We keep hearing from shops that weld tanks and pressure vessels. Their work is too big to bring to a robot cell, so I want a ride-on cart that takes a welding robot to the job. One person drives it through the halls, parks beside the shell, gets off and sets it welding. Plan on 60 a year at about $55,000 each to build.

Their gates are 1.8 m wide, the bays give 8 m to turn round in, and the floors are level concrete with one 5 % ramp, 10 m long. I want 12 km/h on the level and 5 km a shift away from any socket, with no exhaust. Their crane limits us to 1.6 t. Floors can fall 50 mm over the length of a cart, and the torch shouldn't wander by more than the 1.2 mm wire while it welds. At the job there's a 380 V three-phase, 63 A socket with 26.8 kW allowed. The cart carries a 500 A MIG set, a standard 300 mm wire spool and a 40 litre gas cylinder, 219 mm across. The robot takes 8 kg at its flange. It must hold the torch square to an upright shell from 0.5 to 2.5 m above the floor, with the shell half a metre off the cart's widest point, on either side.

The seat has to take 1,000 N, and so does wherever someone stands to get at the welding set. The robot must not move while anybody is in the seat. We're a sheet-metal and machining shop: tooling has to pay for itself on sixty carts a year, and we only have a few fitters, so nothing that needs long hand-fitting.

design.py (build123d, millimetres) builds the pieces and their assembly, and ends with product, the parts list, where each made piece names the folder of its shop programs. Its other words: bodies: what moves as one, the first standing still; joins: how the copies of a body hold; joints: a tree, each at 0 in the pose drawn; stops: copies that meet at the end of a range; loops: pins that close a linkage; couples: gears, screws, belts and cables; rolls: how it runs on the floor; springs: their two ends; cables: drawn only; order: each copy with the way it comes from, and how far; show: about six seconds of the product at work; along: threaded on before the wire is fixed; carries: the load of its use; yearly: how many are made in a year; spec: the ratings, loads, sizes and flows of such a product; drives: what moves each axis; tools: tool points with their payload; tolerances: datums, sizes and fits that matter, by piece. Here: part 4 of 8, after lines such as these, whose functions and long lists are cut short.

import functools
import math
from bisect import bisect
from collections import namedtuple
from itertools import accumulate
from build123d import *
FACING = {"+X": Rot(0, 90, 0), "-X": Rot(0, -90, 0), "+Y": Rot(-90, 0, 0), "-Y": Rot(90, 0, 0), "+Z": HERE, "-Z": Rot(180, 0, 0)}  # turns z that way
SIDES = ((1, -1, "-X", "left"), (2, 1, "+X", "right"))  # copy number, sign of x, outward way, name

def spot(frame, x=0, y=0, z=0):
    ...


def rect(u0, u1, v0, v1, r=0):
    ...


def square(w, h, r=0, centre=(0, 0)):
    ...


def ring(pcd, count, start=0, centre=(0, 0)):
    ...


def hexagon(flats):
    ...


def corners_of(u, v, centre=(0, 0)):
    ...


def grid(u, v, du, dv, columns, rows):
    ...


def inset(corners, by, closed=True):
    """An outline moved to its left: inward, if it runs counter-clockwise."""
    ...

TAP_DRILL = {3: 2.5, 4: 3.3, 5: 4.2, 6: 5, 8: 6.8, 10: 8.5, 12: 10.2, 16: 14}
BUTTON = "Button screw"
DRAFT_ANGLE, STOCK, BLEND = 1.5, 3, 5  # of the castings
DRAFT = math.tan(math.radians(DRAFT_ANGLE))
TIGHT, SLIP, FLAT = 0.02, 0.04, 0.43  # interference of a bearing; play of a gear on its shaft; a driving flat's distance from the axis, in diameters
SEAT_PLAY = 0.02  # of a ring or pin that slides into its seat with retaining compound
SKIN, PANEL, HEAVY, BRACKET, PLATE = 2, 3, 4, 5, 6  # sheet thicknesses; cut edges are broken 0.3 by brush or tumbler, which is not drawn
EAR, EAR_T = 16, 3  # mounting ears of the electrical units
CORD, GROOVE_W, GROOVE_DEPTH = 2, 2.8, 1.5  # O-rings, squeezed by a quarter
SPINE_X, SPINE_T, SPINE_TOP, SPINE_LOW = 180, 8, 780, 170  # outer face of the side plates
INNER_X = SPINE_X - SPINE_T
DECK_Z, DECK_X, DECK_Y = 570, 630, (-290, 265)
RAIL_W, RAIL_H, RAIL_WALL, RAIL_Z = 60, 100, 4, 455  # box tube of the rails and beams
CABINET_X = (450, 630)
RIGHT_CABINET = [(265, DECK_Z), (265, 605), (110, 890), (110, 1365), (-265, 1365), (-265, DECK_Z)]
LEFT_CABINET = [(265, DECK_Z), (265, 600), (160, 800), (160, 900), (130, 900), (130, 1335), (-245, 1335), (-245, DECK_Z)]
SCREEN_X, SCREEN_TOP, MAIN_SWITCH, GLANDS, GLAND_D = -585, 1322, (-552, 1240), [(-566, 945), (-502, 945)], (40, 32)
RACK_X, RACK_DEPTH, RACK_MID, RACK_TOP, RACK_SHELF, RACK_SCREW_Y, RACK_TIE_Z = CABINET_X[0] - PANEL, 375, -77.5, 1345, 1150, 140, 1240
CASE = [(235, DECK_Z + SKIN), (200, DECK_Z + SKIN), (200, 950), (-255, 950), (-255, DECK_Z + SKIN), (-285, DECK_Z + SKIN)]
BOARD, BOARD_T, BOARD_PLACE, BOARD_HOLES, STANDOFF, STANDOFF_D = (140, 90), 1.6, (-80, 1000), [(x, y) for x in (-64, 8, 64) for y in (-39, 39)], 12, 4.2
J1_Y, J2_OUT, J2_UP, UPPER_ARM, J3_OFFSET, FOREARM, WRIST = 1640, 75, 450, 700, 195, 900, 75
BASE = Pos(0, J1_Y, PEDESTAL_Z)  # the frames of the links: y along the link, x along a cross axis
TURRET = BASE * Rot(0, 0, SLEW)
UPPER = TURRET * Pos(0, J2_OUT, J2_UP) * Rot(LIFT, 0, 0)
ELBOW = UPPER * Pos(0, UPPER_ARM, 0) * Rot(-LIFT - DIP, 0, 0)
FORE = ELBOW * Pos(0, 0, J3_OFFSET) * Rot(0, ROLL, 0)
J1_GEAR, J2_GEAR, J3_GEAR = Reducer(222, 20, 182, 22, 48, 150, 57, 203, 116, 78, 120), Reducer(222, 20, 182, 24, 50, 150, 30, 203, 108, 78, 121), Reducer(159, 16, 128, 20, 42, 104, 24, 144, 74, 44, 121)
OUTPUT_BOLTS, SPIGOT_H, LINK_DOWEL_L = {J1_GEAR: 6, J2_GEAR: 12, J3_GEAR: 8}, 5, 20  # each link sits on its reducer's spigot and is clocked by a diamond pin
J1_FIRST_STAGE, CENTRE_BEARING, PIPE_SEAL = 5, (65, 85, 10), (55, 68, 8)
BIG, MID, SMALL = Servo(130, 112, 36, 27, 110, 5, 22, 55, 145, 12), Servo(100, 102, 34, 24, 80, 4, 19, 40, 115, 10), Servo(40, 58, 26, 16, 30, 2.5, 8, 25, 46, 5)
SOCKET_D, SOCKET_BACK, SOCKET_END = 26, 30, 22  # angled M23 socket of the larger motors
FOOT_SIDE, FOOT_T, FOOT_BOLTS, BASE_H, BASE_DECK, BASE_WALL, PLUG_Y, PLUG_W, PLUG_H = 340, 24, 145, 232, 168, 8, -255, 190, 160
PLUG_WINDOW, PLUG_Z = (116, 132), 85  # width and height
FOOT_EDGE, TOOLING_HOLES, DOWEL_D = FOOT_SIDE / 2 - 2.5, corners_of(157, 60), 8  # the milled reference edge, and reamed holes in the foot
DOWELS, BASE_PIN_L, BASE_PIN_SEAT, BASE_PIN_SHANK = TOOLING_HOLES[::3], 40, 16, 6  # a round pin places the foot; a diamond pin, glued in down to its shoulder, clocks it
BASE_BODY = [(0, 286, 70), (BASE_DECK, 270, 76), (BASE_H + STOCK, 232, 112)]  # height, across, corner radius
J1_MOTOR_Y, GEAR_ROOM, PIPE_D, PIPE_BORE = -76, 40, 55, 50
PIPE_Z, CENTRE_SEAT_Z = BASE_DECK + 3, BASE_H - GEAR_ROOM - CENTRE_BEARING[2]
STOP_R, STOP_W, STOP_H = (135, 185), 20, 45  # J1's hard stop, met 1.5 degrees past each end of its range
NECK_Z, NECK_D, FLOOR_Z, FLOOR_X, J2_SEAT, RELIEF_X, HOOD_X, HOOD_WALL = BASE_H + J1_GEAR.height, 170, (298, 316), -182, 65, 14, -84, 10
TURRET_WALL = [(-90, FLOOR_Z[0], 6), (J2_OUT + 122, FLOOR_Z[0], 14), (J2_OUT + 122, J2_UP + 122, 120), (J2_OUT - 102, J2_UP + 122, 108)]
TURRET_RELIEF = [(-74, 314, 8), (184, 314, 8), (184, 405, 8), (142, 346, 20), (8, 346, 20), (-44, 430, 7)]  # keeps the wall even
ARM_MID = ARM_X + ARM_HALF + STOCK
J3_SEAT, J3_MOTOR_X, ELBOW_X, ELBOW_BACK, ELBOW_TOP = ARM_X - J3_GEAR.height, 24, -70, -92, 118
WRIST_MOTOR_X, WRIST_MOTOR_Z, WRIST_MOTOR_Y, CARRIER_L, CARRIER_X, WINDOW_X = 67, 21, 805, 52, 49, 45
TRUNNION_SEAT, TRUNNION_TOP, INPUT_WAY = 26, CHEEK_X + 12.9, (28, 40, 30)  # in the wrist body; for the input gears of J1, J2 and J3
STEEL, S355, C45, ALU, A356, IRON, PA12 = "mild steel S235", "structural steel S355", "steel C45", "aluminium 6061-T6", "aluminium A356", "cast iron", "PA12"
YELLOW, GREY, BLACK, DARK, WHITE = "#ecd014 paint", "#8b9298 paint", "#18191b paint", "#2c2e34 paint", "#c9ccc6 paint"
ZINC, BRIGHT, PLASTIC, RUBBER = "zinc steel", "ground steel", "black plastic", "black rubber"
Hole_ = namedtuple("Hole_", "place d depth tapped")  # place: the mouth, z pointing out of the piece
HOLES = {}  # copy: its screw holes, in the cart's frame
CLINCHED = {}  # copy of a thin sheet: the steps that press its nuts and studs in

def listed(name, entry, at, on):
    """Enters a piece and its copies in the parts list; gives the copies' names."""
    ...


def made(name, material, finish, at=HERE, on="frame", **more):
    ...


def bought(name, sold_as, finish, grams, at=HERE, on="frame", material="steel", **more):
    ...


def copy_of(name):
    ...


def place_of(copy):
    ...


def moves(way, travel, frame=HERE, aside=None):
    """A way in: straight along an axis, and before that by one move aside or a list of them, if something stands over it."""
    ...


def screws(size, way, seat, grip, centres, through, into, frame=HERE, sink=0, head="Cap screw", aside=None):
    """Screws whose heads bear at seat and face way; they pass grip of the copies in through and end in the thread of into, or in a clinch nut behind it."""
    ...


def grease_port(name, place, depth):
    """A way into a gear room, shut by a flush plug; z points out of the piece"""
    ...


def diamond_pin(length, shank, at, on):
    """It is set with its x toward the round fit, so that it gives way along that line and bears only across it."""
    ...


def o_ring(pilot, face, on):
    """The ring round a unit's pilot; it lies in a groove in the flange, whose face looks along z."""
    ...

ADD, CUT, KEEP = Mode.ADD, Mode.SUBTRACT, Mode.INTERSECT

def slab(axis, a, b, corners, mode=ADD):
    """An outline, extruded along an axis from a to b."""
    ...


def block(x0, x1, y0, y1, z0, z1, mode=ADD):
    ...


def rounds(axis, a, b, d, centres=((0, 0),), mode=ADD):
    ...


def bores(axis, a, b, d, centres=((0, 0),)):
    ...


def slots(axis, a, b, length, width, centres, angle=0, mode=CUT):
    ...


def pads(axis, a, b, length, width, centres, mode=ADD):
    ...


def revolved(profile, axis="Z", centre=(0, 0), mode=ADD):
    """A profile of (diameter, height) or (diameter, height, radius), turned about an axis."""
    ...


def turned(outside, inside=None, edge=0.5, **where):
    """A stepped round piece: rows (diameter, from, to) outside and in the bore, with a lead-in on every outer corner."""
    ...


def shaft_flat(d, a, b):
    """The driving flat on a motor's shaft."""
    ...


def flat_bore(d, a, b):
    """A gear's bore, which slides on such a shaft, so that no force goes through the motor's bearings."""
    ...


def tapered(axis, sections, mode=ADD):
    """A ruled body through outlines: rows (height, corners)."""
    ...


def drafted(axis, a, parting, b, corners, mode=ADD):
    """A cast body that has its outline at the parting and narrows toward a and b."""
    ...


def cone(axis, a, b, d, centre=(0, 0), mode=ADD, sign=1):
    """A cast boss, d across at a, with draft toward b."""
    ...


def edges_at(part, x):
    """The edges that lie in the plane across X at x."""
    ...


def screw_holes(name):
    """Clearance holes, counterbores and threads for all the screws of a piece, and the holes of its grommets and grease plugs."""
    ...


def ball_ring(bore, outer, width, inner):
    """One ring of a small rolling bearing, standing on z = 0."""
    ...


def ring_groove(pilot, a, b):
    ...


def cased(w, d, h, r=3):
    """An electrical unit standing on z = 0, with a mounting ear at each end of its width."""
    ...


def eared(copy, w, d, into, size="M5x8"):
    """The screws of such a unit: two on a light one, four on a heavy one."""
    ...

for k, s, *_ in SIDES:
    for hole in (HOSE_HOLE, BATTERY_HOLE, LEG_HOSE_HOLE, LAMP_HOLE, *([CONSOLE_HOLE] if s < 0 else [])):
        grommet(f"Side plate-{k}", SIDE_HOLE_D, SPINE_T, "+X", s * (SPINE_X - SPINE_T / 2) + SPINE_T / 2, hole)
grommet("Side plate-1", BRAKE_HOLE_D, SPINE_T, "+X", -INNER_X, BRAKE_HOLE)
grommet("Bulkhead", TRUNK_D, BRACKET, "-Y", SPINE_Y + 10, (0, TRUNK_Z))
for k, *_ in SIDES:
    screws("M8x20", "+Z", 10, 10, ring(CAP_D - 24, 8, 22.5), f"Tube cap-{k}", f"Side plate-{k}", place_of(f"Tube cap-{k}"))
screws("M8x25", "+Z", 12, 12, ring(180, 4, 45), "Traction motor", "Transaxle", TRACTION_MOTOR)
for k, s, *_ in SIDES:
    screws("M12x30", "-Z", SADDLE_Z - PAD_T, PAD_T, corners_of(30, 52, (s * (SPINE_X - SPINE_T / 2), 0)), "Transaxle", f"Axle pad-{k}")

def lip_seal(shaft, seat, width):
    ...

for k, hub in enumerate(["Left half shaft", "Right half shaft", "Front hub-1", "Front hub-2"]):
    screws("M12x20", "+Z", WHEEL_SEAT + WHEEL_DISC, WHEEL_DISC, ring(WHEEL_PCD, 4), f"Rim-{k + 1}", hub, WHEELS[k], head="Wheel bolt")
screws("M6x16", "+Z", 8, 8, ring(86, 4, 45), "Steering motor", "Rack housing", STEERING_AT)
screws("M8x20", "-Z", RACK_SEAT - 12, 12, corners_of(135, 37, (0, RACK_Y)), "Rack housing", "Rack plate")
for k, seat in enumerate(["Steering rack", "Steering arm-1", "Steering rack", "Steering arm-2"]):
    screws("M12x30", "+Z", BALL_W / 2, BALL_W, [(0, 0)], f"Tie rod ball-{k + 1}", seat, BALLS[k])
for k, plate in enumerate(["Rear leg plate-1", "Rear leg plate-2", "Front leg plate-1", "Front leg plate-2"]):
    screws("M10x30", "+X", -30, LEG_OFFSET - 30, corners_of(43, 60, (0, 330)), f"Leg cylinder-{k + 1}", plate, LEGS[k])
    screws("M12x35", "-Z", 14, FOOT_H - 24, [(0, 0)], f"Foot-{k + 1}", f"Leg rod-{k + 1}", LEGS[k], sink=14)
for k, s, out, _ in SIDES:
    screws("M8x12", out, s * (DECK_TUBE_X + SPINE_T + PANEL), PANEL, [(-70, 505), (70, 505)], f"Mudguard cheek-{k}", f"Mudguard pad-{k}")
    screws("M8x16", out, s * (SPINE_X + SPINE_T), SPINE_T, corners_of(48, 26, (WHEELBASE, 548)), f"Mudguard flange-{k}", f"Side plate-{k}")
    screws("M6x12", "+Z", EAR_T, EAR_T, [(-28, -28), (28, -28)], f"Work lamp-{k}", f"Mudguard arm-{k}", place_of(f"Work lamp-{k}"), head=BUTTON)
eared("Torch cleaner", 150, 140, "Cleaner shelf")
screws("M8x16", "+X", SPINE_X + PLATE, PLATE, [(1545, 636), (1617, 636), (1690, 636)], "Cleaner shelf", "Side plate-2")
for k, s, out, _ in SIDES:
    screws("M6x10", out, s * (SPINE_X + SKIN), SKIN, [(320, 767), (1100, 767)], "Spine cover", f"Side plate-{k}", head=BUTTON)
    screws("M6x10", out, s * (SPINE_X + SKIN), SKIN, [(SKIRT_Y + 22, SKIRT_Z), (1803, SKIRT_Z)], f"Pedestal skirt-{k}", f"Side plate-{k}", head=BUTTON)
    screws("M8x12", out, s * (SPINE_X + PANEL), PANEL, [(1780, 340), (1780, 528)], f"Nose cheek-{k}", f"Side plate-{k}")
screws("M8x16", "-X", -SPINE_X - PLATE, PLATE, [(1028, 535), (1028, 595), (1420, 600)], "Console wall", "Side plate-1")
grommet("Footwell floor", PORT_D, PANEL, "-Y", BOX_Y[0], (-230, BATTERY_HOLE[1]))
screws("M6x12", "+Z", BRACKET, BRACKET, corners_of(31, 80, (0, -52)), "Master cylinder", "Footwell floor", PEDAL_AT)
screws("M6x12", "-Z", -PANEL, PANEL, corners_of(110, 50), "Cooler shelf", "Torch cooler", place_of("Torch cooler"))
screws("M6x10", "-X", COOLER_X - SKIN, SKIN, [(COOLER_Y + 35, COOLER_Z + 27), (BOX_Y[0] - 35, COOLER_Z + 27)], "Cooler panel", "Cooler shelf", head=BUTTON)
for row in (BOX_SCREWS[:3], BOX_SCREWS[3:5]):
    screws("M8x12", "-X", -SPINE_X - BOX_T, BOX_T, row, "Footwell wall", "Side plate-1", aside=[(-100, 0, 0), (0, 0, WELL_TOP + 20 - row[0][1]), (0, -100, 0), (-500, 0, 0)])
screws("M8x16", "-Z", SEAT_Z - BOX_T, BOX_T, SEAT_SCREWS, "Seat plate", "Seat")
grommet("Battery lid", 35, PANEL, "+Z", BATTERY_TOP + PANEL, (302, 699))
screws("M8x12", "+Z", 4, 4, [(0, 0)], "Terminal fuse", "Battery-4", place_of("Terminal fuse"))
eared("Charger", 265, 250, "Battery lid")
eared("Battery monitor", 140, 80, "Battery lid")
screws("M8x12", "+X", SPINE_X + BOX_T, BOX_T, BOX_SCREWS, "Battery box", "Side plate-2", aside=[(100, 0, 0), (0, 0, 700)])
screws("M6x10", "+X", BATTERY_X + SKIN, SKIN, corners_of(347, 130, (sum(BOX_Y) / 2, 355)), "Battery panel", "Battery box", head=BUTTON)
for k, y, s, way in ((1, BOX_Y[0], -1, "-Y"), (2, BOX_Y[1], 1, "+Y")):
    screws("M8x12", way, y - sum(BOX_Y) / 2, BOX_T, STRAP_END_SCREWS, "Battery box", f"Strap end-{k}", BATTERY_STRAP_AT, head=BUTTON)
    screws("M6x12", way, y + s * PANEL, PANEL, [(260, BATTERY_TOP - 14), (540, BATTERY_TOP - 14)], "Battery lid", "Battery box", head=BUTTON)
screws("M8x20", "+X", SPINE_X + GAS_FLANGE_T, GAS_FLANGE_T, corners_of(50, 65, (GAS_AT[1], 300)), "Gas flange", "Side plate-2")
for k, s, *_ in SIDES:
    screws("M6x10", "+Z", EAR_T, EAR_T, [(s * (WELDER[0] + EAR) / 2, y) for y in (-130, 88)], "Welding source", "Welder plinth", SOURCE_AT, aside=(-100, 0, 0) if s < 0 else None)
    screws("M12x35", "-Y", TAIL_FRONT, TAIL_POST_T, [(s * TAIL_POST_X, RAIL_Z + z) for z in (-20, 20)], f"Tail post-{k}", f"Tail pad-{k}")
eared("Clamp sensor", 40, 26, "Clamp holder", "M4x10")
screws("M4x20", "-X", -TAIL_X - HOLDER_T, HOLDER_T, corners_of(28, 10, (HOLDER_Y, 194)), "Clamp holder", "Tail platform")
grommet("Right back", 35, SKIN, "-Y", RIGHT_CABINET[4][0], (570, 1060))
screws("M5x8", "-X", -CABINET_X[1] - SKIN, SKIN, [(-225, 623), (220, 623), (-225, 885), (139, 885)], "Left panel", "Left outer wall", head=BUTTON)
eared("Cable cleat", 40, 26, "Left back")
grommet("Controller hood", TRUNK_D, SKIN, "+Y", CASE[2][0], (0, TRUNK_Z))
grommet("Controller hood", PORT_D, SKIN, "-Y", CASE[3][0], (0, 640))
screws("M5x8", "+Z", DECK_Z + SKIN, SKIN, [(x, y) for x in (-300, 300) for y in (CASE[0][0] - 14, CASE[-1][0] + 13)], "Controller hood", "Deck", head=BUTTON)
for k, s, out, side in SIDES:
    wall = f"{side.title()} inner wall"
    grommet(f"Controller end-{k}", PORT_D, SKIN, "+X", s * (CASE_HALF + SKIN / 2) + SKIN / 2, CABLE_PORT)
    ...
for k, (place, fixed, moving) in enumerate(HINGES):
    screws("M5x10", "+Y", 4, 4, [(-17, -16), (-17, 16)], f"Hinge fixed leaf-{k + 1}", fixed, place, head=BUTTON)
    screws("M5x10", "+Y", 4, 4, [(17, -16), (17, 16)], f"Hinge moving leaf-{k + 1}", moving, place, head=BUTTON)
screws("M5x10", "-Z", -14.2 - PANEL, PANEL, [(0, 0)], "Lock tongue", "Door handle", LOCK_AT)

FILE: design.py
GLANDS_AT = [Pos(x, LEFT_CABINET[6][0], z) * FACING["-Y"] for x, z in GLANDS]
GLAND_THREAD, GLAND_NUT_THREAD = ([[{"male": male, "d": d, "pitch": 1.5, "from": [0, 0, top], "to": [0, 0, -9]}] for d in GLAND_D] for male, top in ((True, 0), (False, -SKIN)))


def gland_body(d, bore, flats, high):
    revolved([(0, -9), (d, -9), (d, 0), (flats - 1, 0), (flats - 1, high, 7), (0, high)])
    slab("Z", 1, 0.24 * high, hexagon(flats))
    slab("Z", 0.4 * high, high - 8, hexagon(flats))
    bores("Z", -9, high, bore)


def gland_nut(d, flats):
    slab("Z", -9, -SKIN, hexagon(flats))
    bores("Z", -9, -SKIN, d)


@bought("Mains gland", "nylon cable gland M40 x 1.5 with seal and dome nut, for cables of 22 to 32 mm", PLASTIC, 80, GLANDS_AT[0], material="PA6", threads=GLAND_THREAD[0])
def make_mains_gland():
    with BuildPart() as part:
        gland_body(GLAND_D[0], 32, 53, 46)
    return part.part


@bought("Mains gland nut", "locknut M40 x 1.5 for a cable gland, nylon", PLASTIC, 9, GLANDS_AT[0], material="PA6", threads=GLAND_NUT_THREAD[0])
def make_mains_gland_nut():
    with BuildPart() as part:
        gland_nut(GLAND_D[0], 50)
    return part.part


@bought("Cable gland", "nylon cable gland M32 x 1.5 with seal and dome nut, for cables of 11 to 21 mm", PLASTIC, 32, GLANDS_AT[1], material="PA6", threads=GLAND_THREAD[1])
def make_cable_gland():
    with BuildPart() as part:
        gland_body(GLAND_D[1], 21, 36, 35)
    return part.part


@bought("Gland nut", "locknut M32 x 1.5 for a cable gland, nylon", PLASTIC, 6, GLANDS_AT[1], material="PA6", threads=GLAND_NUT_THREAD[1])
def make_gland_nut():
    with BuildPart() as part:
        gland_nut(GLAND_D[1], 41)
    return part.part


# ======================================================================== electrical and hydraulic units inside the covers

ON_RIGHT_WALL = lambda y, z: Plane((CABINET_X[0] + PANEL, y, z), (0, 1, 0), (1, 0, 0)).location
ON_LEFT_WALL = lambda y, z: Plane((-CABINET_X[0] - PANEL, y, z), (0, -1, 0), (-1, 0, 0)).location
BOARD_AT = ON_RIGHT_WALL(*BOARD_PLACE)
DRIVE_SHELF_Z = RAIL_Z + RAIL_H / 2 + PANEL
POWER_PACK_Y, FILLER = 800, (-30, 540)  # the oil is topped up under the spine cover


def finned(w, d, h):
    """A driver: a heat sink under its case, and a row of terminals on top."""
    cased(w, d, h)
    pads("Y", -d / 2, d / 2, 5, 16, grid(14 - w / 2, 16, 14, 0, int(w / 14) - 1, 1), CUT)
    block(12 - w / 2, w / 2 - 12, d / 2 - 26, d / 2 - 8, h, h + 12)


def modular(w, d, h):
    """A switchgear unit: a raised front between two rows of terminals."""
    cased(w, d, h - 18)
    block(-w / 2 + 3, w / 2 - 3, -d / 4, d / 4, h - 18, h)
    bores("Z", h - 24, h - 18, 7, [(x, s * 0.37 * d) for x in range(12 - w // 2, w // 2 - 8, 18) for s in (-1, 1)])


@made("Drive shelf", STEEL, GREY, Pos(0, 0, DRIVE_SHELF_Z))
def make_drive_shelf():
    with BuildPart() as part:
        slab("Z", -PANEL, 0, rect(-165, 165, 480, 1160, 8))
        slots("Z", -PANEL, 0, 120, 36, [(0, 1120)])
        bores("Z", -PANEL, 0, 50, [FILLER])
        screw_holes("Drive shelf")
    return part.part


for k, s, *_ in SIDES:
    screws("M4x8", "+Z", DRIVE_SHELF_Z, PANEL, [(s * (INNER_X - RAIL_W / 2), y) for y in (500, 1140)], "Drive shelf", f"Rail-{k}", head=BUTTON)


@bought("Power pack", "hydraulic power pack 48 V 1.5 kW, 100 bar, 6 litre tank with filler neck and dipstick, contactor, relief valve, reversing valve and four seat valves 24 V", BLACK, 24000, Pos(0, POWER_PACK_Y, SPINE_LOW + 10 + SPINE_T))
def make_power_pack():
    with BuildPart() as part:
        cased(170, 160, 170, 6)
        turned([(165, -330, -80), (60, -80, 80), (125, 80, 290), (90, 290, 310)], axis="Y", centre=(0, 90), edge=4)
        pads("Z", 170, 215, 150, 24, grid(0, -60, 0, 30, 1, 5))  # valves
        turned([(30, 120, 330), (42, 330, 350)], centre=(FILLER[0], FILLER[1] - POWER_PACK_Y), edge=2)
        screw_holes("Power pack")
    return part.part


eared("Power pack", 170, 160, "Belly plate", "M8x12")


@bought("Traction controller", "AC traction controller 48 V 275 A", "cast aluminium", 3000, Pos(0, 850, DRIVE_SHELF_Z), material="aluminium")
def make_traction_controller():
    with BuildPart() as part:
        finned(180, 148, 75)
        screw_holes("Traction controller")
    return part.part


@bought("Steering driver", "servo driver 48 V 15 A", "black anodised", 600, Pos(0, 1010, DRIVE_SHELF_Z), material="aluminium")
def make_steering_driver():
    with BuildPart() as part:
        finned(140, 100, 50)
        screw_holes("Steering driver")
    return part.part


@bought("Battery switch", "battery isolator 48 V 250 A with fuses and main contactor", PLASTIC, 2200, Pos(0, 665, DRIVE_SHELF_Z), material="PA6")
def make_battery_switch():
    with BuildPart() as part:
        cased(170, 140, 225)
        rounds("X", 85, 125, 30, [(20, 185)])
        bores("X", 100, 125, 12, [(20, 185)])
        screw_holes("Battery switch")
    return part.part


@bought("Battery switch knob", "battery isolator 48 V 250 A with fuses and main contactor", "#c0281e plastic", 60, Pos(125, 685, DRIVE_SHELF_Z + 185) * FACING["+X"], material="PA6")
def make_battery_switch_knob():
    with BuildPart() as part:
        revolved([(0, -22), (12, -22), (12, 0), (60, 0), (60, 22, 8), (0, 22)])
    return part.part


@bought("Transformer", "three-phase transformer 380 to 200 and 230 V, 4 kVA, with fuses and thermal cut-out", "#50565a paint", 42000, Pos(-200, -120, DECK_Z))
def make_transformer():
    with BuildPart() as part:
        cased(230, 170, 50)
        block(-115, 115, -40, 40, 50, 250)
        for x in (-78, 0, 78):
            slab("Z", 60, 205, square(72, 150, 24, (x, 0)))
        screw_holes("Transformer")
    return part.part


@bought("Servo amplifier", "six-axis servo amplifier 200 V, 40 / 60 / 40 / 20 / 10 / 10 A peak, with brake outputs and fan", "cast aluminium", 16000, Pos(170, -130, DECK_Z), material="aluminium")
def make_servo_amplifier():
    with BuildPart() as part:
        finned(280, 150, 300)
        screw_holes("Servo amplifier")
    return part.part


@bought("Robot computer", "robot controller main board and welder bus link in a case, 24 V 60 W", "#d8c030 plastic", 4000, Pos(190, 60, DECK_Z), material="PC-ABS")
def make_robot_computer():
    with BuildPart() as part:
        finned(240, 90, 240)
        screw_holes("Robot computer")
    return part.part


@bought("Safety unit", "safety controller 24 V, eight two-channel inputs, three safe outputs", "#d8c030 plastic", 800, Pos(-200, 70, DECK_Z), material="PC-ABS")
def make_safety_unit():
    with BuildPart() as part:
        modular(130, 100, 115)
        screw_holes("Safety unit")
    return part.part


@bought("Logic controller", "programmable logic controller 24 V, 24 inputs, 16 outputs, CAN", "#55595c plastic", 700, ON_RIGHT_WALL(-80, 1230), material="PC-ABS")
def make_logic_controller():
    with BuildPart() as part:
        modular(200, 100, 80)
        screw_holes("Logic controller")
    return part.part


@bought("Converter", "DC converter 48 to 24 V, 480 W", "aluminium", 1300, ON_RIGHT_WALL(-60, 690), material="aluminium")
def make_converter():
    with BuildPart() as part:
        finned(200, 90, 60)
        screw_holes("Converter")
    return part.part


@made("Output board", "FR4", "green", BOARD_AT * Pos(0, 0, STANDOFF - PANEL))
def make_output_board():
    with BuildPart() as part:
        slab("Z", 0, BOARD_T, square(*BOARD, 2))
        screw_holes("Output board")
    return part.part


listed("Standoff", {"bought": f"STANDOFF M3x{STANDOFF}"}, [BOARD_AT * Pos(*c, -PANEL) for c in BOARD_HOLES], "frame")


@functools.cache
def make_standoff():
    with BuildPart() as part:
        turned([(STANDOFF_D, 0, STANDOFF)], [(3, 0, STANDOFF)], 0)
    return part.part


for k, c in enumerate(BOARD_HOLES):
    screws("M3x8", "+Z", STANDOFF - PANEL + BOARD_T, BOARD_T, [c], "Output board", f"Standoff-{k + 1}", BOARD_AT)
    del HOLES[f"Standoff-{k + 1}"]  # it comes tapped through


@bought("Breaker", "circuit breaker 380 V 63 A, four poles, with residual current trip and branch fuses of 40 and 10 A", "#d0d0cc plastic", 900, ON_LEFT_WALL(-135, 700), material="PA6")
def make_breaker():
    with BuildPart() as part:
        modular(100, 90, 78)
        screw_holes("Breaker")
    return part.part


@bought("Contactor", "twin safety contactor 380 V 65 A with a relay of one 16 A break contact, coils 24 V", "#55595c plastic", 1900, ON_LEFT_WALL(50, 705), material="PA6")
def make_contactor():
    with BuildPart() as part:
        modular(130, 110, 115)
        screw_holes("Contactor")
    return part.part


@bought("Earth bar", "brass earth bar, eight ways, 16 mm2", "brass", 150, ON_LEFT_WALL(-40, 850), material="brass")
def make_earth_bar():
    with BuildPart() as part:
        cased(80, 24, 12, 1)
        bores("Z", 4, 12, 5, grid(-31.5, 0, 9, 0, 8, 1))
        screw_holes("Earth bar")
    return part.part


EARTHS = [  # sheet, its thickness, the place of its earth stud
    ("Deck", BRACKET, Pos(-30, -20, DECK_Z) * Rot(0, 0, 180)), ("Controller hood", SKIN, Pos(-100, CASE[2][0] - SKIN, 620) * FACING["-Y"]),
    ("Left panel", SKIN, Pos(-CABINET_X[1], -40, 840) * FACING["+X"]),
]
LUG_THICK = 1.8
for sheet, t, place in EARTHS:
    HOLES.setdefault(copy_of(sheet), []).append(Hole_(place, 6, t, False))
    CLINCHED.setdefault(copy_of(sheet), []).append({"put": listed("Earth stud", {"bought": "STUD M6x16"}, place * Pos(0, 0, -t), "frame"), **moves("-Z", 20, place)})
    listed("Lock nut M6", {"bought": "ISO7040 M6"}, place * Pos(0, 0, LUG_THICK), "frame")


@functools.cache
def make_earth_stud():
    with BuildPart() as part:
        revolved([(0, 0), (6, 0), (6, 15.4), (4.8, 16), (0, 16)])
    return part.part


@functools.cache
def make_lock_nut_m6():
    with BuildPart() as part:
        slab("Z", 0, 5.2, hexagon(10))
        rounds("Z", 5.2, 7, 9.4)
        bores("Z", 0, 7, 6)
    return part.part


@bought("Earth lug", "tubular cable lug M6, 10 mm2", "tin", 4, [place for *_, place in EARTHS], material="copper")
def make_earth_lug():
    with BuildPart() as part:
        slab("Z", 0, LUG_THICK, [(-6, -6, 5.9), (12, -6), (12, 6), (-6, 6, 5.9)])
        rounds("X", 10, 22, 7, [(0, 3.6)])
        bores("Z", 0, LUG_THICK, 6.4)
    return part.part


@bought("Touch screen", "touch screen 10 inch, 24 V 10 W", "#30344a plastic", 1100, Plane((SCREEN_X, -57, 1200), (0, -1, 0), (-1, 0, 0)).location, material="PC-ABS")
def make_touch_screen():
    with BuildPart() as part:
        cased(250, 148, 24, 6)
        slab("Z", 22, 24, square(222, 126), CUT)
        screw_holes("Touch screen")
    return part.part


@bought("Radio receiver", "radio remote receiver 24 V with two-channel stop", "#ecd014 plastic", 900, Plane((570, RIGHT_CABINET[4][0], 1185), (0, 0, 1), (0, -1, 0)).location, material="PA6")
def make_radio_receiver():
    with BuildPart() as part:
        cased(165, 110, 75, 12)
        slab("Z", 75, 115, square(140, 96, 16))
        slab("Z", 113, 115, square(60, 70, 4), CUT)
        screw_holes("Radio receiver")
    return part.part


@bought("Cabinet fan", "cabinet filter fan 24 V 12 W in a hood", YELLOW, 2500, Plane((535, RIGHT_CABINET[3][0], 1090), (0, 0, 1), (0, 1, 0)).location)
def make_cabinet_fan():
    with BuildPart() as part:
        cased(330, 148, 72, 5)
        pads("Z", 70, 72, 8, 110, grid(-130, 0, 20, 0, 8, 1), CUT)
        screw_holes("Cabinet fan")
    return part.part


@bought("Extinguisher", "powder fire extinguisher 2 kg with bracket", "#c0201c paint", 3400, Plane((-RACK_X + 32, RACK_MID - RACK_DEPTH / 2, 1085), (0, 0, 1), (0, -1, 0)).location)
def make_extinguisher():
    with BuildPart() as part:
        slab("Z", 0, EAR_T, square(330, 36, 3))
        block(-60, 40, -15, 15, EAR_T, 12)
        revolved([(0, -145), (112, -145, 20), (112, 120, 48), (36, 148), (0, 148)], "X", (0, 66))
        screw_holes("Extinguisher")
    return part.part


@bought("Extinguisher strap", "powder fire extinguisher 2 kg with bracket", YELLOW, 200, place_of("Extinguisher"))
def make_extinguisher_strap():
    with BuildPart() as part:
        turned([(117, -60, 50)], [(112, -60, 50)], 0, axis="X", centre=(0, 66))
        block(-70, 60, -15, 15, 0, 14, CUT)
        block(-35, 25, -35, 35, 100, 130, CUT)
    return part.part


screws("M5x8", "+Z", EAR_T, EAR_T, [(-157, 0), (157, 0)], "Extinguisher", "Rack side-1", place_of("Extinguisher"))
for unit, w, d, seat in [
    ("Traction controller", 180, 148, "Drive shelf"), ("Steering driver", 140, 100, "Drive shelf"), ("Battery switch", 170, 140, "Drive shelf"),
    ("Transformer", 230, 170, "Deck"), ("Servo amplifier", 280, 150, "Deck"), ("Robot computer", 240, 90, "Deck"), ("Safety unit", 130, 100, "Deck"),
    ("Logic controller", 200, 100, "Right inner wall"), ("Converter", 200, 90, "Right inner wall"), ("Breaker", 100, 90, "Left inner wall"), ("Contactor", 130, 110, "Left inner wall"),
    ("Earth bar", 80, 24, "Left inner wall"),
    ("Touch screen", 250, 148, "Screen panel"), ("Radio receiver", 165, 110, "Right back"), ("Cabinet fan", 330, 148, "Right front"),
]:
    eared(unit, w, d, seat)

# ======================================================================== servo motors and cycloidal reducers


def servo_frame(m):
    a, c = m.side / 2, 0.36 * m.side
    return [(a, -c), (a, c), (c, a), (-c, a), (-a, c), (-a, -c), (-c, -a), (c, -a)]


def servo_stator(m):
    """Flange on z = 0, shaft toward +z; the corners are relieved for the screws."""
    slab("Z", -m.body, -m.flange, servo_frame(m))
    bores("Z", -m.body, -m.flange, 0.2 * m.side, ring(m.pcd, 4, 45))
    slab("Z", -m.flange, 0, square(m.side, m.side, 0.08 * m.side))
    rounds("Z", 0, m.spigot, m.pilot)
    if m is not SMALL:  # which has a plug on a flying lead, and no grease in front of it
        ring_groove(m.pilot, -GROOVE_DEPTH, 0)
        pads("Y", m.side / 2 - 1, m.side / 2 + SOCKET_D / 2, SOCKET_D, SOCKET_D, [(0, SOCKET_BACK - m.body)])
        turned([(SOCKET_D, -SOCKET_END, SOCKET_D / 2)], axis="X", centre=(m.side / 2 + SOCKET_D / 2 + 1, SOCKET_BACK - m.body), edge=1)
    bores("Z", -m.body, m.spigot, m.shaft + 0.2)
    bores("Z", 4 - m.body, -m.flange - 4, 0.52 * m.side + 1)


def servo_brake(m):
    turned([(0.94 * m.side, -m.body - m.brake, -m.body)], [(m.shaft + 0.2, -m.body - m.brake, -m.body - m.brake / 2), (0.7 * m.side + 1, -m.body - m.brake / 2, -m.body - 4), (m.shaft + 0.2, -m.body - 4, -m.body)], 0)


def servo_encoder(m):
    top = -m.body - m.brake
    turned([(0.8 * m.side, top - m.encoder, top)], [(0, top - m.encoder, top - 10), (0.5 * m.side + 1, top - 10, top)], 1)


def servo_rotor(m):
    """Shaft with its magnets, brake disc and encoder disc."""
    top = -m.body - m.brake
    turned([(0.5 * m.side, top - 7, top - 5), (m.shaft, top - 5, top + m.brake / 2 + 0.5), (0.7 * m.side, top + m.brake / 2 + 0.5, -m.body - 4.5), (m.shaft, -m.body - 4.5, 4.5 - m.body),
            (0.52 * m.side, 4.5 - m.body, -m.flange - 4.5), (m.shaft, -m.flange - 4.5, m.reach)], edge=0)
    shaft_flat(m.shaft, m.spigot + 1, m.reach)


def reducer_case(g):
    """Seat on z = 0, nose below it, output toward +z."""
    seat = g.output + 18 - 2 * TIGHT
    turned([(g.pilot - 0.05, -g.nose, 0), (g.flange, 0, g.thick), (g.pilot, g.thick, g.height - 3)], [(seat, -g.nose, 14 - g.nose), (g.output + 1, 14 - g.nose, g.height - 25), (seat, g.height - 25, g.height - 3)])
    ring_groove(g.pilot, 0, GROOVE_DEPTH)


def dowel_place(g):
    """On a reducer's output, midway between two bolts."""
    return ring(g.output_pcd + 10, 1, 180 / OUTPUT_BOLTS[g])[0]


def reducer_output(g, bore):
    turned([(g.output, -g.nose, g.height), (g.spigot - 0.03, g.height, g.height + SPIGOT_H)], bore)
    bores("Z", g.height - LINK_DOWEL_L / 2, g.height, DOWEL_D, [dowel_place(g)])


def reducer_bearing(g):
    turned([(g.output + 18, 0, 14)], [(g.output + 0.06, 0, 14)], 1)


def bearing_places(g, at):
    return [at * Pos(0, 0, -g.nose), at * Pos(0, 0, g.height - 25)]


J1_AT = BASE * Pos(0, 0, BASE_H)
J2_AT = TURRET * Pos(J2_SEAT, J2_OUT, J2_UP) * FACING["+X"]
J3_AT = ELBOW * Pos(J3_SEAT, 0, 0) * FACING["+X"]
J1_OUTPUT, J2_OUTPUT, J3_OUTPUT = TURRET * Pos(0, 0, BASE_H), UPPER * Pos(J2_SEAT, 0, 0) * FACING["+X"], UPPER * Pos(J3_SEAT, UPPER_ARM, 0) * FACING["+X"]
J1_MOTOR = BASE * Pos(0, J1_MOTOR_Y, BASE_DECK) * Rot(0, 0, 90)
J2_MOTOR = TURRET * Pos(0, J2_OUT, J2_UP) * FACING["+X"] * Rot(0, 0, 180)
J3_MOTOR = ELBOW * Pos(J3_MOTOR_X, 0, 0) * FACING["+X"] * Rot(0, 0, 90)
WRIST_MOTORS = [FORE * Pos(WRIST_MOTOR_X, WRIST_MOTOR_Y, z) * FACING["+Y"] for z in (-WRIST_MOTOR_Z, WRIST_MOTOR_Z)]
SERVO_BIG, SERVO_MID, SERVO_SMALL = (f"AC servo motor 200 V {size}, 5000 rpm at most, with shaft seal, spring brake and battery-free multi-turn encoder" for size in ("2 kW 6.4 N m", "1 kW 3.2 N m", "150 W 0.48 N m"))
J1_UNIT = "hollow cycloidal reducer 120 to 1, 490 N m, for a 55 pipe, with centre gear and main bearings"
J2_UNIT = "cycloidal reducer 121 to 1, 784 N m, with main bearings"
J3_UNIT = "cycloidal reducer 121 to 1, 412 N m, with main bearings"
GEAR_STEEL = "blackened steel"
CASE_RINGS = [o_ring(g.pilot, at * FACING["-Z"], on) for g, at, on in ((J1_GEAR, J1_AT, "frame"), (J2_GEAR, J2_AT, "turret"), (J3_GEAR, J3_AT, "elbow"))]
MOTOR_RINGS = [o_ring(m.pilot, at, on) for m, at, on in ((MID, J1_MOTOR, "frame"), (BIG, J2_MOTOR, "turret"), (MID, J3_MOTOR, "elbow"))]
LINK_DOWELS_AT = [at * Pos(*dowel_place(g), g.height - LINK_DOWEL_L / 2) * Rot(0, 0, 180 / OUTPUT_BOLTS[g]) for g, at in ((J1_GEAR, J1_OUTPUT), (J2_GEAR, J2_OUTPUT), (J3_GEAR, J3_OUTPUT))]
LINK_DOWELS = diamond_pin(LINK_DOWEL_L, f"{DOWEL_D} p6", LINK_DOWELS_AT, ["turret", "upper arm", "upper arm"])


@bought("Large motor", SERVO_BIG, BLACK, 5200, J2_MOTOR, "turret")
def make_large_motor():
    with BuildPart() as part:
        servo_stator(BIG)
        screw_holes("Large motor")
    return part.part


@bought("Large brake", SERVO_BIG, BLACK, 1300, J2_MOTOR, "turret")
def make_large_brake():
    with BuildPart() as part:
        servo_brake(BIG)
    return part.part


@bought("Large encoder", SERVO_BIG, "#b02020 plastic", 400, J2_MOTOR, "turret")
def make_large_encoder():
    with BuildPart() as part:
        servo_encoder(BIG)
    return part.part


@bought("Large rotor", SERVO_BIG, BRIGHT, 2300, J2_MOTOR, "J2 rotor")
def make_large_rotor():
    with BuildPart() as part:
        servo_rotor(BIG)
    return part.part


@bought("Medium motor", SERVO_MID, BLACK, 2600, [J1_MOTOR, J3_MOTOR], ["frame", "elbow"])
def make_medium_motor():
    with BuildPart() as part:
        servo_stator(MID)
        screw_holes("Medium motor")
    return part.part


@bought("Medium brake", SERVO_MID, BLACK, 700, [J1_MOTOR, J3_MOTOR], ["frame", "elbow"])
def make_medium_brake():
    with BuildPart() as part:
        servo_brake(MID)
    return part.part


@bought("Medium encoder", SERVO_MID, "#b02020 plastic", 250, [J1_MOTOR, J3_MOTOR], ["frame", "elbow"])
def make_medium_encoder():
    with BuildPart() as part:
        servo_encoder(MID)
    return part.part


@bought("Medium rotor", SERVO_MID, BRIGHT, 1150, [J1_MOTOR, J3_MOTOR], ["J1 rotor", "J3 rotor"])
def make_medium_rotor():
    with BuildPart() as part:
        servo_rotor(MID)
    return part.part


@bought("Small motor", SERVO_SMALL, BLACK, 380, WRIST_MOTORS, "forearm")
def make_small_motor():
    with BuildPart() as part:
        servo_stator(SMALL)
        screw_holes("Small motor")
    return part.part


@bought("Small brake", SERVO_SMALL, BLACK, 170, WRIST_MOTORS, "forearm")
def make_small_brake():
    with BuildPart() as part:
        servo_brake(SMALL)
    return part.part


@bought("Small encoder", SERVO_SMALL, "#b02020 plastic", 50, WRIST_MOTORS, "forearm")
def make_small_encoder():
    with BuildPart() as part:
        servo_encoder(SMALL)
    return part.part


@bought("Small rotor", SERVO_SMALL, BRIGHT, 130, WRIST_MOTORS, ["J5 rotor", "J6 rotor"])
def make_small_rotor():
    with BuildPart() as part:
        servo_rotor(SMALL)
    return part.part


@bought("J1 reducer", J1_UNIT, GEAR_STEEL, 4800, J1_AT, "frame")
def make_j1_reducer():
    with BuildPart() as part:
        reducer_case(J1_GEAR)
        screw_holes("J1 reducer")
    return part.part


@bought("J1 main bearing", J1_UNIT, BRIGHT, 600, bearing_places(J1_GEAR, J1_AT), "frame", "bearing steel")
def make_j1_main_bearing():
    with BuildPart() as part:
        reducer_bearing(J1_GEAR)
    return part.part


@bought("J1 seal", J1_UNIT, RUBBER, 60, J1_AT * Pos(0, 0, J1_GEAR.height - 10.5), "frame", "rubber NBR")
def make_j1_seal():
    with BuildPart() as part:
        lip_seal(J1_GEAR.output, J1_GEAR.output + 18, 7)
    return part.part


@bought("J1 output", J1_UNIT, BRIGHT, 5900, J1_OUTPUT, "turret")
def make_j1_output():
    with BuildPart() as part:
        g, seat, seal = J1_GEAR, CENTRE_BEARING[2] - J1_GEAR.nose, J1_GEAR.height + SPIGOT_H - PIPE_SEAL[2]
        reducer_output(g, [(CENTRE_BEARING[1] + SEAT_PLAY, -g.nose, seat), (76, seat, seat + 1), (63, seat + 1, 10), (g.bore, 10, seal), (PIPE_SEAL[1] - 2 * TIGHT, seal, g.height + SPIGOT_H)])
        screw_holes("J1 output")
    return part.part


@bought("J1 centre gear", J1_UNIT, BRIGHT, 1200, J1_AT, "J1 centre gear")
def make_j1_centre_gear():
    """The motor's pinion turns its wheel, and its sun gear turns the cranks of the cycloid stage."""
    with BuildPart() as part:
        (bore, _, width), nose = CENTRE_BEARING, -J1_GEAR.nose
        turned([(bore + TIGHT, -GEAR_ROOM - width, -GEAR_ROOM), (71, -GEAR_ROOM, 4 - GEAR_ROOM), (126, 4 - GEAR_ROOM, nose - 2), (71, nose - 2, nose), (bore + TIGHT, nose, nose + width), (62, nose + width, 8)],
               [(J1_GEAR.bore, -GEAR_ROOM - width, 8)])
    return part.part


CENTRE, CENTRE_BEARINGS = "ball bearing 6813, 65 x 85 x 10", [BASE * Pos(0, 0, CENTRE_SEAT_Z), J1_AT * Pos(0, 0, -J1_GEAR.nose)]


@bought("Centre bearing outer ring", CENTRE, BRIGHT, 75, CENTRE_BEARINGS, ["frame", "turret"], "bearing steel")
def make_centre_bearing_outer_ring():
    with BuildPart() as part:
        ball_ring(*CENTRE_BEARING, False)
    return part.part


@bought("Centre bearing inner ring", CENTRE, BRIGHT, 50, CENTRE_BEARINGS, "J1 centre gear", "bearing steel")
def make_centre_bearing_inner_ring():
    with BuildPart() as part:
        ball_ring(*CENTRE_BEARING, True)
    return part.part


@bought("Pipe seal", "shaft seal 55 x 68 x 8, NBR", RUBBER, 18, J1_OUTPUT * Pos(0, 0, J1_GEAR.height + SPIGOT_H) * FACING["-Z"], "turret", "rubber NBR")
def make_pipe_seal():
    with BuildPart() as part:
        lip_seal(*PIPE_SEAL)
    return part.part


@bought("J2 reducer", J2_UNIT, GEAR_STEEL, 4800, J2_AT, "turret")
def make_j2_reducer():
    with BuildPart() as part:
        reducer_case(J2_GEAR)
        screw_holes("J2 reducer")
    return part.part


@bought("J2 main bearing", J2_UNIT, BRIGHT, 600, bearing_places(J2_GEAR, J2_AT), "turret", "bearing steel")
def make_j2_main_bearing():
    with BuildPart() as part:
        reducer_bearing(J2_GEAR)
    return part.part


@bought("J2 seal", J2_UNIT, RUBBER, 60, J2_AT * Pos(0, 0, J2_GEAR.height - 10.5), "turret", "rubber NBR")
def make_j2_seal():
    with BuildPart() as part:
        lip_seal(J2_GEAR.output, J2_GEAR.output + 18, 7)
    return part.part


@bought("J2 output", J2_UNIT, BRIGHT, 6900, J2_OUTPUT, "upper arm")
def make_j2_output():
    with BuildPart() as part:
        g = J2_GEAR
        reducer_output(g, [(g.bore, -g.nose, g.height - 10), (0, g.height - 10, g.height + SPIGOT_H)])
        screw_holes("J2 output")
    return part.part


@bought("J3 reducer", J3_UNIT, GEAR_STEEL, 2200, J3_AT, "elbow")
def make_j3_reducer():
    with BuildPart() as part:
        reducer_case(J3_GEAR)
        screw_holes("J3 reducer")
    return part.part


@bought("J3 main bearing", J3_UNIT, BRIGHT, 330, bearing_places(J3_GEAR, J3_AT), "elbow", "bearing steel")
def make_j3_main_bearing():
    with BuildPart() as part:
        reducer_bearing(J3_GEAR)
    return part.part


@bought("J3 seal", J3_UNIT, RUBBER, 60, J3_AT * Pos(0, 0, J3_GEAR.height - 10.5), "elbow", "rubber NBR")
def make_j3_seal():
    with BuildPart() as part:
        lip_seal(J3_GEAR.output, J3_GEAR.output + 18, 7)
    return part.part


@bought("J3 output", J3_UNIT, BRIGHT, 3200, J3_OUTPUT, "upper arm")
def make_j3_output():
    with BuildPart() as part:
        g = J3_GEAR
        reducer_output(g, [(g.bore, -g.nose, g.height - 10), (0, g.height - 10, g.height + SPIGOT_H)])
        screw_holes("J3 output")
    return part.part


@bought("J1 input gear", J1_UNIT, BRIGHT, 45, J1_MOTOR, "J1 rotor")
def make_j1_input_gear():
    with BuildPart() as part:
        rounds("Z", 8, BASE_H - BASE_DECK - J1_GEAR.nose - 1, 25)
        flat_bore(MID.shaft, 8, BASE_H - BASE_DECK - J1_GEAR.nose - 1)
    return part.part


@bought("J2 input gear", J2_UNIT, BRIGHT, 300, J2_MOTOR, "J2 rotor")
def make_j2_input_gear():
    with BuildPart() as part:
        rounds("Z", 10, 95, J2_GEAR.bore - 1)
        flat_bore(BIG.shaft, 10, BIG.reach + 1)
    return part.part


@bought("J3 input gear", J3_UNIT, BRIGHT, 150, J3_MOTOR, "J3 rotor")
def make_j3_input_gear():
    with BuildPart() as part:
        rounds("Z", 8, 72, J3_GEAR.bore - 1)
        flat_bore(MID.shaft, 8, MID.reach + 1)
    return part.part


# ======================================================================== base and J1


@functools.cache
def base_outside():
    """A bell on a square foot, with the connector box behind it."""
    with BuildPart() as part:
        drafted("Z", -STOCK, -STOCK, PLUG_H, rect(-PLUG_W / 2, PLUG_W / 2, PLUG_Y, -100, 14))
        fillet(part.edges().group_by(Axis.Z)[-1], BLEND + 2)
        tapered("Z", [(z, square(w, w, r)) for z, w, r in BASE_BODY])
        fillet(part.edges(Select.NEW).filter_by(lambda e: e.center().Z > 10), BLEND)
        drafted("Z", -STOCK, -STOCK, FOOT_T + STOCK, square(FOOT_SIDE, FOOT_SIDE, 26))
        fillet(part.edges(Select.NEW).filter_by_position(Axis.Z, FOOT_T, FOOT_T + 2 * STOCK), BLEND - 1)
        drafted("Z", PLUG_H - BLEND, PLUG_H - BLEND, BASE_H + STOCK, rect(-18, 18, -STOP_R[1] - 6, -100, 10))  # carries the stop block
        cone("Z", BASE_H + STOCK, BASE_H - GEAR_ROOM + STOCK, J1_GEAR.pilot - 2 * STOCK, mode=CUT)
    return part.part


@functools.cache
def base_core():
    """The room inside, open below and behind, with its prints."""
    room, low = BASE_BODY[0][1] - 2 * BASE_WALL, -STOCK - 30
    with BuildPart() as part:
        drafted("Z", low, -STOCK, PLUG_H - BASE_WALL, rect(BASE_WALL - PLUG_W / 2, PLUG_W / 2 - BASE_WALL, PLUG_Y + BASE_WALL, -90, 8))
        fillet(part.edges().group_by(Axis.Z)[-1], STOCK)
        tapered("Z", [(low, square(room - 4, room - 4, 60)), (-STOCK, square(room, room, 62)), (BASE_DECK - STOCK, square(room - 14, room - 14, 64))])
        fillet(part.edges().group_by(Axis.Z)[-1], STOCK)
        drafted("Z", low, -STOCK, PLUG_WINDOW[1], square(PLUG_WINDOW[0], 80, 6, (0, PLUG_Y)))
    return part.part


J1_MOTOR_SEAT = square(MID.side + 2, MID.side + 2, 10.5, (0, J1_MOTOR_Y))
J1_BOLTS, BOLT_SEAT_D = [c for c in ring(J1_GEAR.case_pcd, 9, 90) if c[1] > -70], 36
CENTRE_BORES = [(CENTRE_BEARING[1] + SEAT_PLAY, CENTRE_SEAT_Z, BASE_H - GEAR_ROOM), (76, CENTRE_SEAT_Z - 1, CENTRE_SEAT_Z), (PIPE_D + 0.1, PIPE_Z, CENTRE_SEAT_Z - 1)]  # for bearing and pipe


@made("Arm base", IRON, DARK, BASE)
def make_arm_base():
    with BuildPart() as part:
        add(base_outside())
        add(base_core(), mode=CUT)
        block(-300, 300, -300, 300, -10, 0, CUT)
        block(-300, 300, -300, 300, BASE_H, BASE_H + 10, CUT)
        block(-300, 300, FOOT_EDGE, 300, 0, BASE_H, CUT)
        bores("Z", FOOT_T, FOOT_T + 10, BOLT_SEAT_D, corners_of(FOOT_BOLTS, FOOT_BOLTS))
        bores("Z", BASE_H - GEAR_ROOM, BASE_H, J1_GEAR.pilot)
        slab("Z", BASE_DECK - 2 * STOCK, BASE_DECK, J1_MOTOR_SEAT, CUT)
        bores("Z", BASE_DECK - STOCK - 1, BASE_DECK + MID.spigot + 1, MID.pilot, [(0, J1_MOTOR_Y)])
        bores("Z", BASE_DECK, BASE_H, INPUT_WAY[0], [(0, J1_MOTOR_Y)])
        bores("Z", BASE_DECK - 10, BASE_H, PIPE_BORE)
        for d, a, b in CENTRE_BORES:
            bores("Z", a, b, d)
        bores("Z", 0, FOOT_T + STOCK, DOWEL_D, TOOLING_HOLES)
        screw_holes("Arm base")
    return part.part


@made("Cable pipe", STEEL, BRIGHT, BASE)
def make_cable_pipe():
    """Stands in the hollow reducer, sealed at both ends, and keeps its grease off the cables."""
    with BuildPart() as part:
        turned([(PIPE_D, PIPE_Z, NECK_Z + SPIGOT_H)], [(PIPE_BORE, PIPE_Z, NECK_Z + SPIGOT_H)], 0.8)
    return part.part

BASE_PINS = [
    *listed("Dowel", {"bought": f"ISO2338 {DOWEL_D}x{BASE_PIN_L}"}, BASE * Pos(*DOWELS[0], -BASE_PIN_SEAT), "frame"),
    *diamond_pin(BASE_PIN_L, f"{BASE_PIN_SHANK} g6", BASE * Pos(*DOWELS[1], -BASE_PIN_SEAT) * Rot(0, 0, math.degrees(math.atan2(*DOWELS[1][::-1]))), "frame"),
]


@made("Stop block", S355, BLACK, BASE * Pos(0, -sum(STOP_R) / 2, BASE_H))
def make_stop_block():
    with BuildPart() as part:
        slab("X", -STOP_W / 2, STOP_W / 2, square(STOP_R[1] - STOP_R[0], STOP_H, 3, (0, STOP_H / 2)))
        screw_holes("Stop block")
    return part.part


CONNECTORS, COUPLING_AT = [(0, 25), (0, -21)], (0, -63)  # J1 to J3, J4 to J6; the welding bundle


@made("Connector plate", STEEL, DARK, BASE * Pos(0, PLUG_Y + (PLUG_Z + STOCK) * DRAFT, PLUG_Z) * Rot(-DRAFT_ANGLE, 0, 0) * FACING["-Y"])
def make_connector_plate():
    with BuildPart() as part:
        slab("Z", 0, HEAVY, rect(-78, 78, 3 - PLUG_Z, 65, 8))
        for centre in CONNECTORS:
            slab("Z", 0, HEAVY, square(76, 34, 4, centre), CUT)
        bores("Z", 0, HEAVY, 28, [COUPLING_AT])
        screw_holes("Connector plate")
    return part.part


@bought("Arm connector", "heavy-duty connector 16 B, coded, with hood and lever; 12 contacts of 40 A continuous, 25 for signals, and earth", "cast aluminium", 700,
        [place_of("Connector plate") * Pos(*c, HEAVY) for c in CONNECTORS], material="aluminium")
def make_arm_connector():
    with BuildPart() as part:
        cased(90, 44, 28, 5)
        slab("Z", 28, 85, square(84, 42, 8))
        rounds("Z", 85, 105, 38)
        screw_holes("Arm connector")
    return part.part


@bought("Bundle coupling", "insulated bulkhead coupling 500 A with gas, water and control contacts", PLASTIC, 450, place_of("Connector plate") * Pos(*COUPLING_AT, HEAVY), material="PA6")
def make_bundle_coupling():
    with BuildPart() as part:
        cased(44, 36, 12, 5)
        turned([(27.6, -20, 0), (34, 0, 50)], edge=1)
        screw_holes("Bundle coupling")
    return part.part


for unit, w in (("Arm connector-1", 90), ("Arm connector-2", 90), ("Bundle coupling", 44)):
    eared(unit, w, 44, "Connector plate", "M4x8")
screws("M10x65", "+Z", STOP_H, STOP_H, [(0, -12), (0, 12)], "Stop block", "Arm base", place_of("Stop block"))
(low, wide, _), (high, narrow, _) = BASE_BODY[1:]
for _, s, out, _ in SIDES:
    z = BASE_H - GEAR_ROOM + 9
    x = (wide + (narrow - wide) * (z - low) / (high - low)) / 2
    grease_port("Arm base", BASE * Pos(s * x, 0, z) * FACING[out], math.ceil(x) - J1_GEAR.pilot / 2 + 2)
screws("M5x12", "+Z", HEAVY, HEAVY, corners_of(68, 55), "Connector plate", "Arm base", place_of("Connector plate"))
for corner, clear in zip(corners_of(FOOT_BOLTS, FOOT_BOLTS), ((-600, 0, 0), (-600, 0, 0), (0, 0, 1200), (0, 600, 0))):
    screws("M16x45", "+Z", FOOT_T, FOOT_T, [corner], "Arm base", "Pedestal", BASE, aside=clear)
screws("M8x20", "-Z", -MID.flange, MID.flange, ring(MID.pcd, 4, 45), "Medium motor-1", "Arm base", J1_MOTOR)
screws("M8x70", "-Z", BASE_DECK + 10, BASE_H - BASE_DECK - 10, J1_BOLTS, "Arm base", "J1 reducer", BASE, sink=14)

# ======================================================================== turret and J2


@functools.cache
def turret_casting():
    """The wall for J2 with a hood over its motor, on a floor that reaches out to the spool bracket."""
    with BuildPart() as part:
        rounds("Z", NECK_Z - 10, FLOOR_Z[0] + 10, NECK_D)
        drafted("X", -100, 0, 100, rect(-100, 100, NECK_Z - STOCK - 2, FLOOR_Z[1] - 4), KEEP)
        drafted("X", HOOD_X, 0, J2_SEAT + STOCK, TURRET_WALL)
        hood = inset(TURRET_WALL, HOOD_WALL + 2)
        tapered("X", [(x, inset([(-140, FLOOR_Z[1] + 2), (hood[1][0], FLOOR_Z[1] + 2, 10), hood[2], (J2_OUT - 40, hood[2][1]), (J2_OUT - 40, 600), (-140, 600)], (x - HOOD_X) * DRAFT)) for x in (HOOD_X, -STOCK)], CUT)
        drafted("X", FLOOR_X - STOCK, 0, 0, rect(-88, 130, FLOOR_Z[0] - 3, FLOOR_Z[1] + 6, 7))
        fillet([e for e in edges_at(part, -STOCK) if e.center().Z < FLOOR_Z[1] + 10 or e.center().Y > J2_OUT - 45], BLEND - 1)
        fillet([e for e in edges_at(part, HOOD_X) if e.center().Z > FLOOR_Z[1] + 14], BLEND / 2)
        tapered("X", [(x, inset(TURRET_RELIEF, (J2_SEAT + STOCK - x) * DRAFT)) for x in (RELIEF_X, J2_SEAT + STOCK)], CUT)
        fillet(edges_at(part, RELIEF_X), BLEND)
        cone("X", J2_SEAT + STOCK, J2_SEAT - J2_GEAR.nose + 1, J2_GEAR.pilot - 2 * STOCK, (J2_OUT, J2_UP), CUT)
        drafted("X", -STOP_W / 2, 0, STOP_W / 2, [(STOP_R[0], BASE_H + 22, 6), (STOP_R[1] - 10, BASE_H + 22, 10), (STOP_R[1] - 4, FLOOR_Z[0] + 5), (STOP_R[0], FLOOR_Z[0] + 5)])  # meets the stop block
    return part.part


J2_MOTOR_SEAT = square(BIG.side + 6, BIG.side + 6, 14, (J2_OUT, J2_UP))
J2_BOLTS, CABLE_EXIT, EXIT_D, RECESS_Z = ring(J2_GEAR.case_pcd, 8, 22.5, (J2_OUT, J2_UP)), 378, 56, NECK_Z + SPIGOT_H + 0.5


@made("Turret", A356, YELLOW, TURRET, "turret")
def make_turret():
    with BuildPart() as part:
        add(turret_casting())
        block(-100, 100, -100, 100, NECK_Z - 20, NECK_Z, CUT)
        block(J2_SEAT, J2_SEAT + 10, -100, 300, FLOOR_Z[1] + 2, 600, CUT)
        block(FLOOR_X - 10, FLOOR_X, -200, 300, 250, 400, CUT)
        bores("X", J2_SEAT - J2_GEAR.nose - 2, J2_SEAT, J2_GEAR.pilot, [(J2_OUT, J2_UP)])
        slab("X", -STOCK - 1, 0, J2_MOTOR_SEAT, CUT)
        bores("X", -STOCK - 1, BIG.spigot + 1, BIG.pilot, [(J2_OUT, J2_UP)])
        bores("X", 0, J2_SEAT, INPUT_WAY[1], [(J2_OUT, J2_UP)])
        bores("Z", NECK_Z, CABLE_EXIT, EXIT_D)
        bores("Z", NECK_Z, RECESS_Z, J1_GEAR.spigot)
        bores("Z", NECK_Z, NECK_Z + LINK_DOWEL_L / 2 + 2, DOWEL_D, [dowel_place(J1_GEAR)])
        bores("X", -STOCK - 1, J2_SEAT, TAP_DRILL[10], J2_BOLTS)
        screw_holes("Turret")
    return part.part


@made("Exit liner", PA12, "black plastic", TURRET, "turret")
def make_exit_liner():
    """Covers the edge of the turret's bore, where the cables bend out of it"""
    with BuildPart() as part:
        top = FLOOR_Z[1] + 2
        revolved([(PIPE_BORE + 2, RECESS_Z), (EXIT_D - 0.3, RECESS_Z), (EXIT_D - 0.3, top, 0.6), (PIPE_BORE, top, 2), (PIPE_BORE, RECESS_Z + 3)])
    return part.part


screws("M12x80", "-Z", 12 - J1_GEAR.nose, J1_GEAR.nose + J1_GEAR.height - 12, ring(J1_GEAR.output_pcd, OUTPUT_BOLTS[J1_GEAR]), "J1 output", "Turret", J1_OUTPUT, sink=12)
J2_PORT_X = J2_SEAT - J2_GEAR.nose - 2.5
grease_port("Turret", TURRET * Pos(J2_PORT_X, TURRET_WALL[1][0] - J2_PORT_X * DRAFT, J2_UP - 5) * FACING["+Y"], 38)
grease_port("Turret", TURRET * Pos(J2_PORT_X, J2_OUT - 5, TURRET_WALL[2][1] - J2_PORT_X * DRAFT), 38)
screws("M8x25", "-Z", -BIG.flange, BIG.flange, ring(BIG.pcd, 4, 45), "Large motor", "Turret", J2_MOTOR)
screws("M10x40", "+Z", J2_GEAR.thick, J2_GEAR.thick, ring(J2_GEAR.case_pcd, 8, 22.5), "J2 reducer", "Turret", J2_AT)

# ======================================================================== upper arm

ARM_PLANE = Plane((ARM_MID, 0, 0), (0, 1, 0), (1, 0, 0))
ARM_DOWELS = [tuple(spot(UPPER.inverse() * at)[1:]) for at in LINK_DOWELS_AT[1:]]
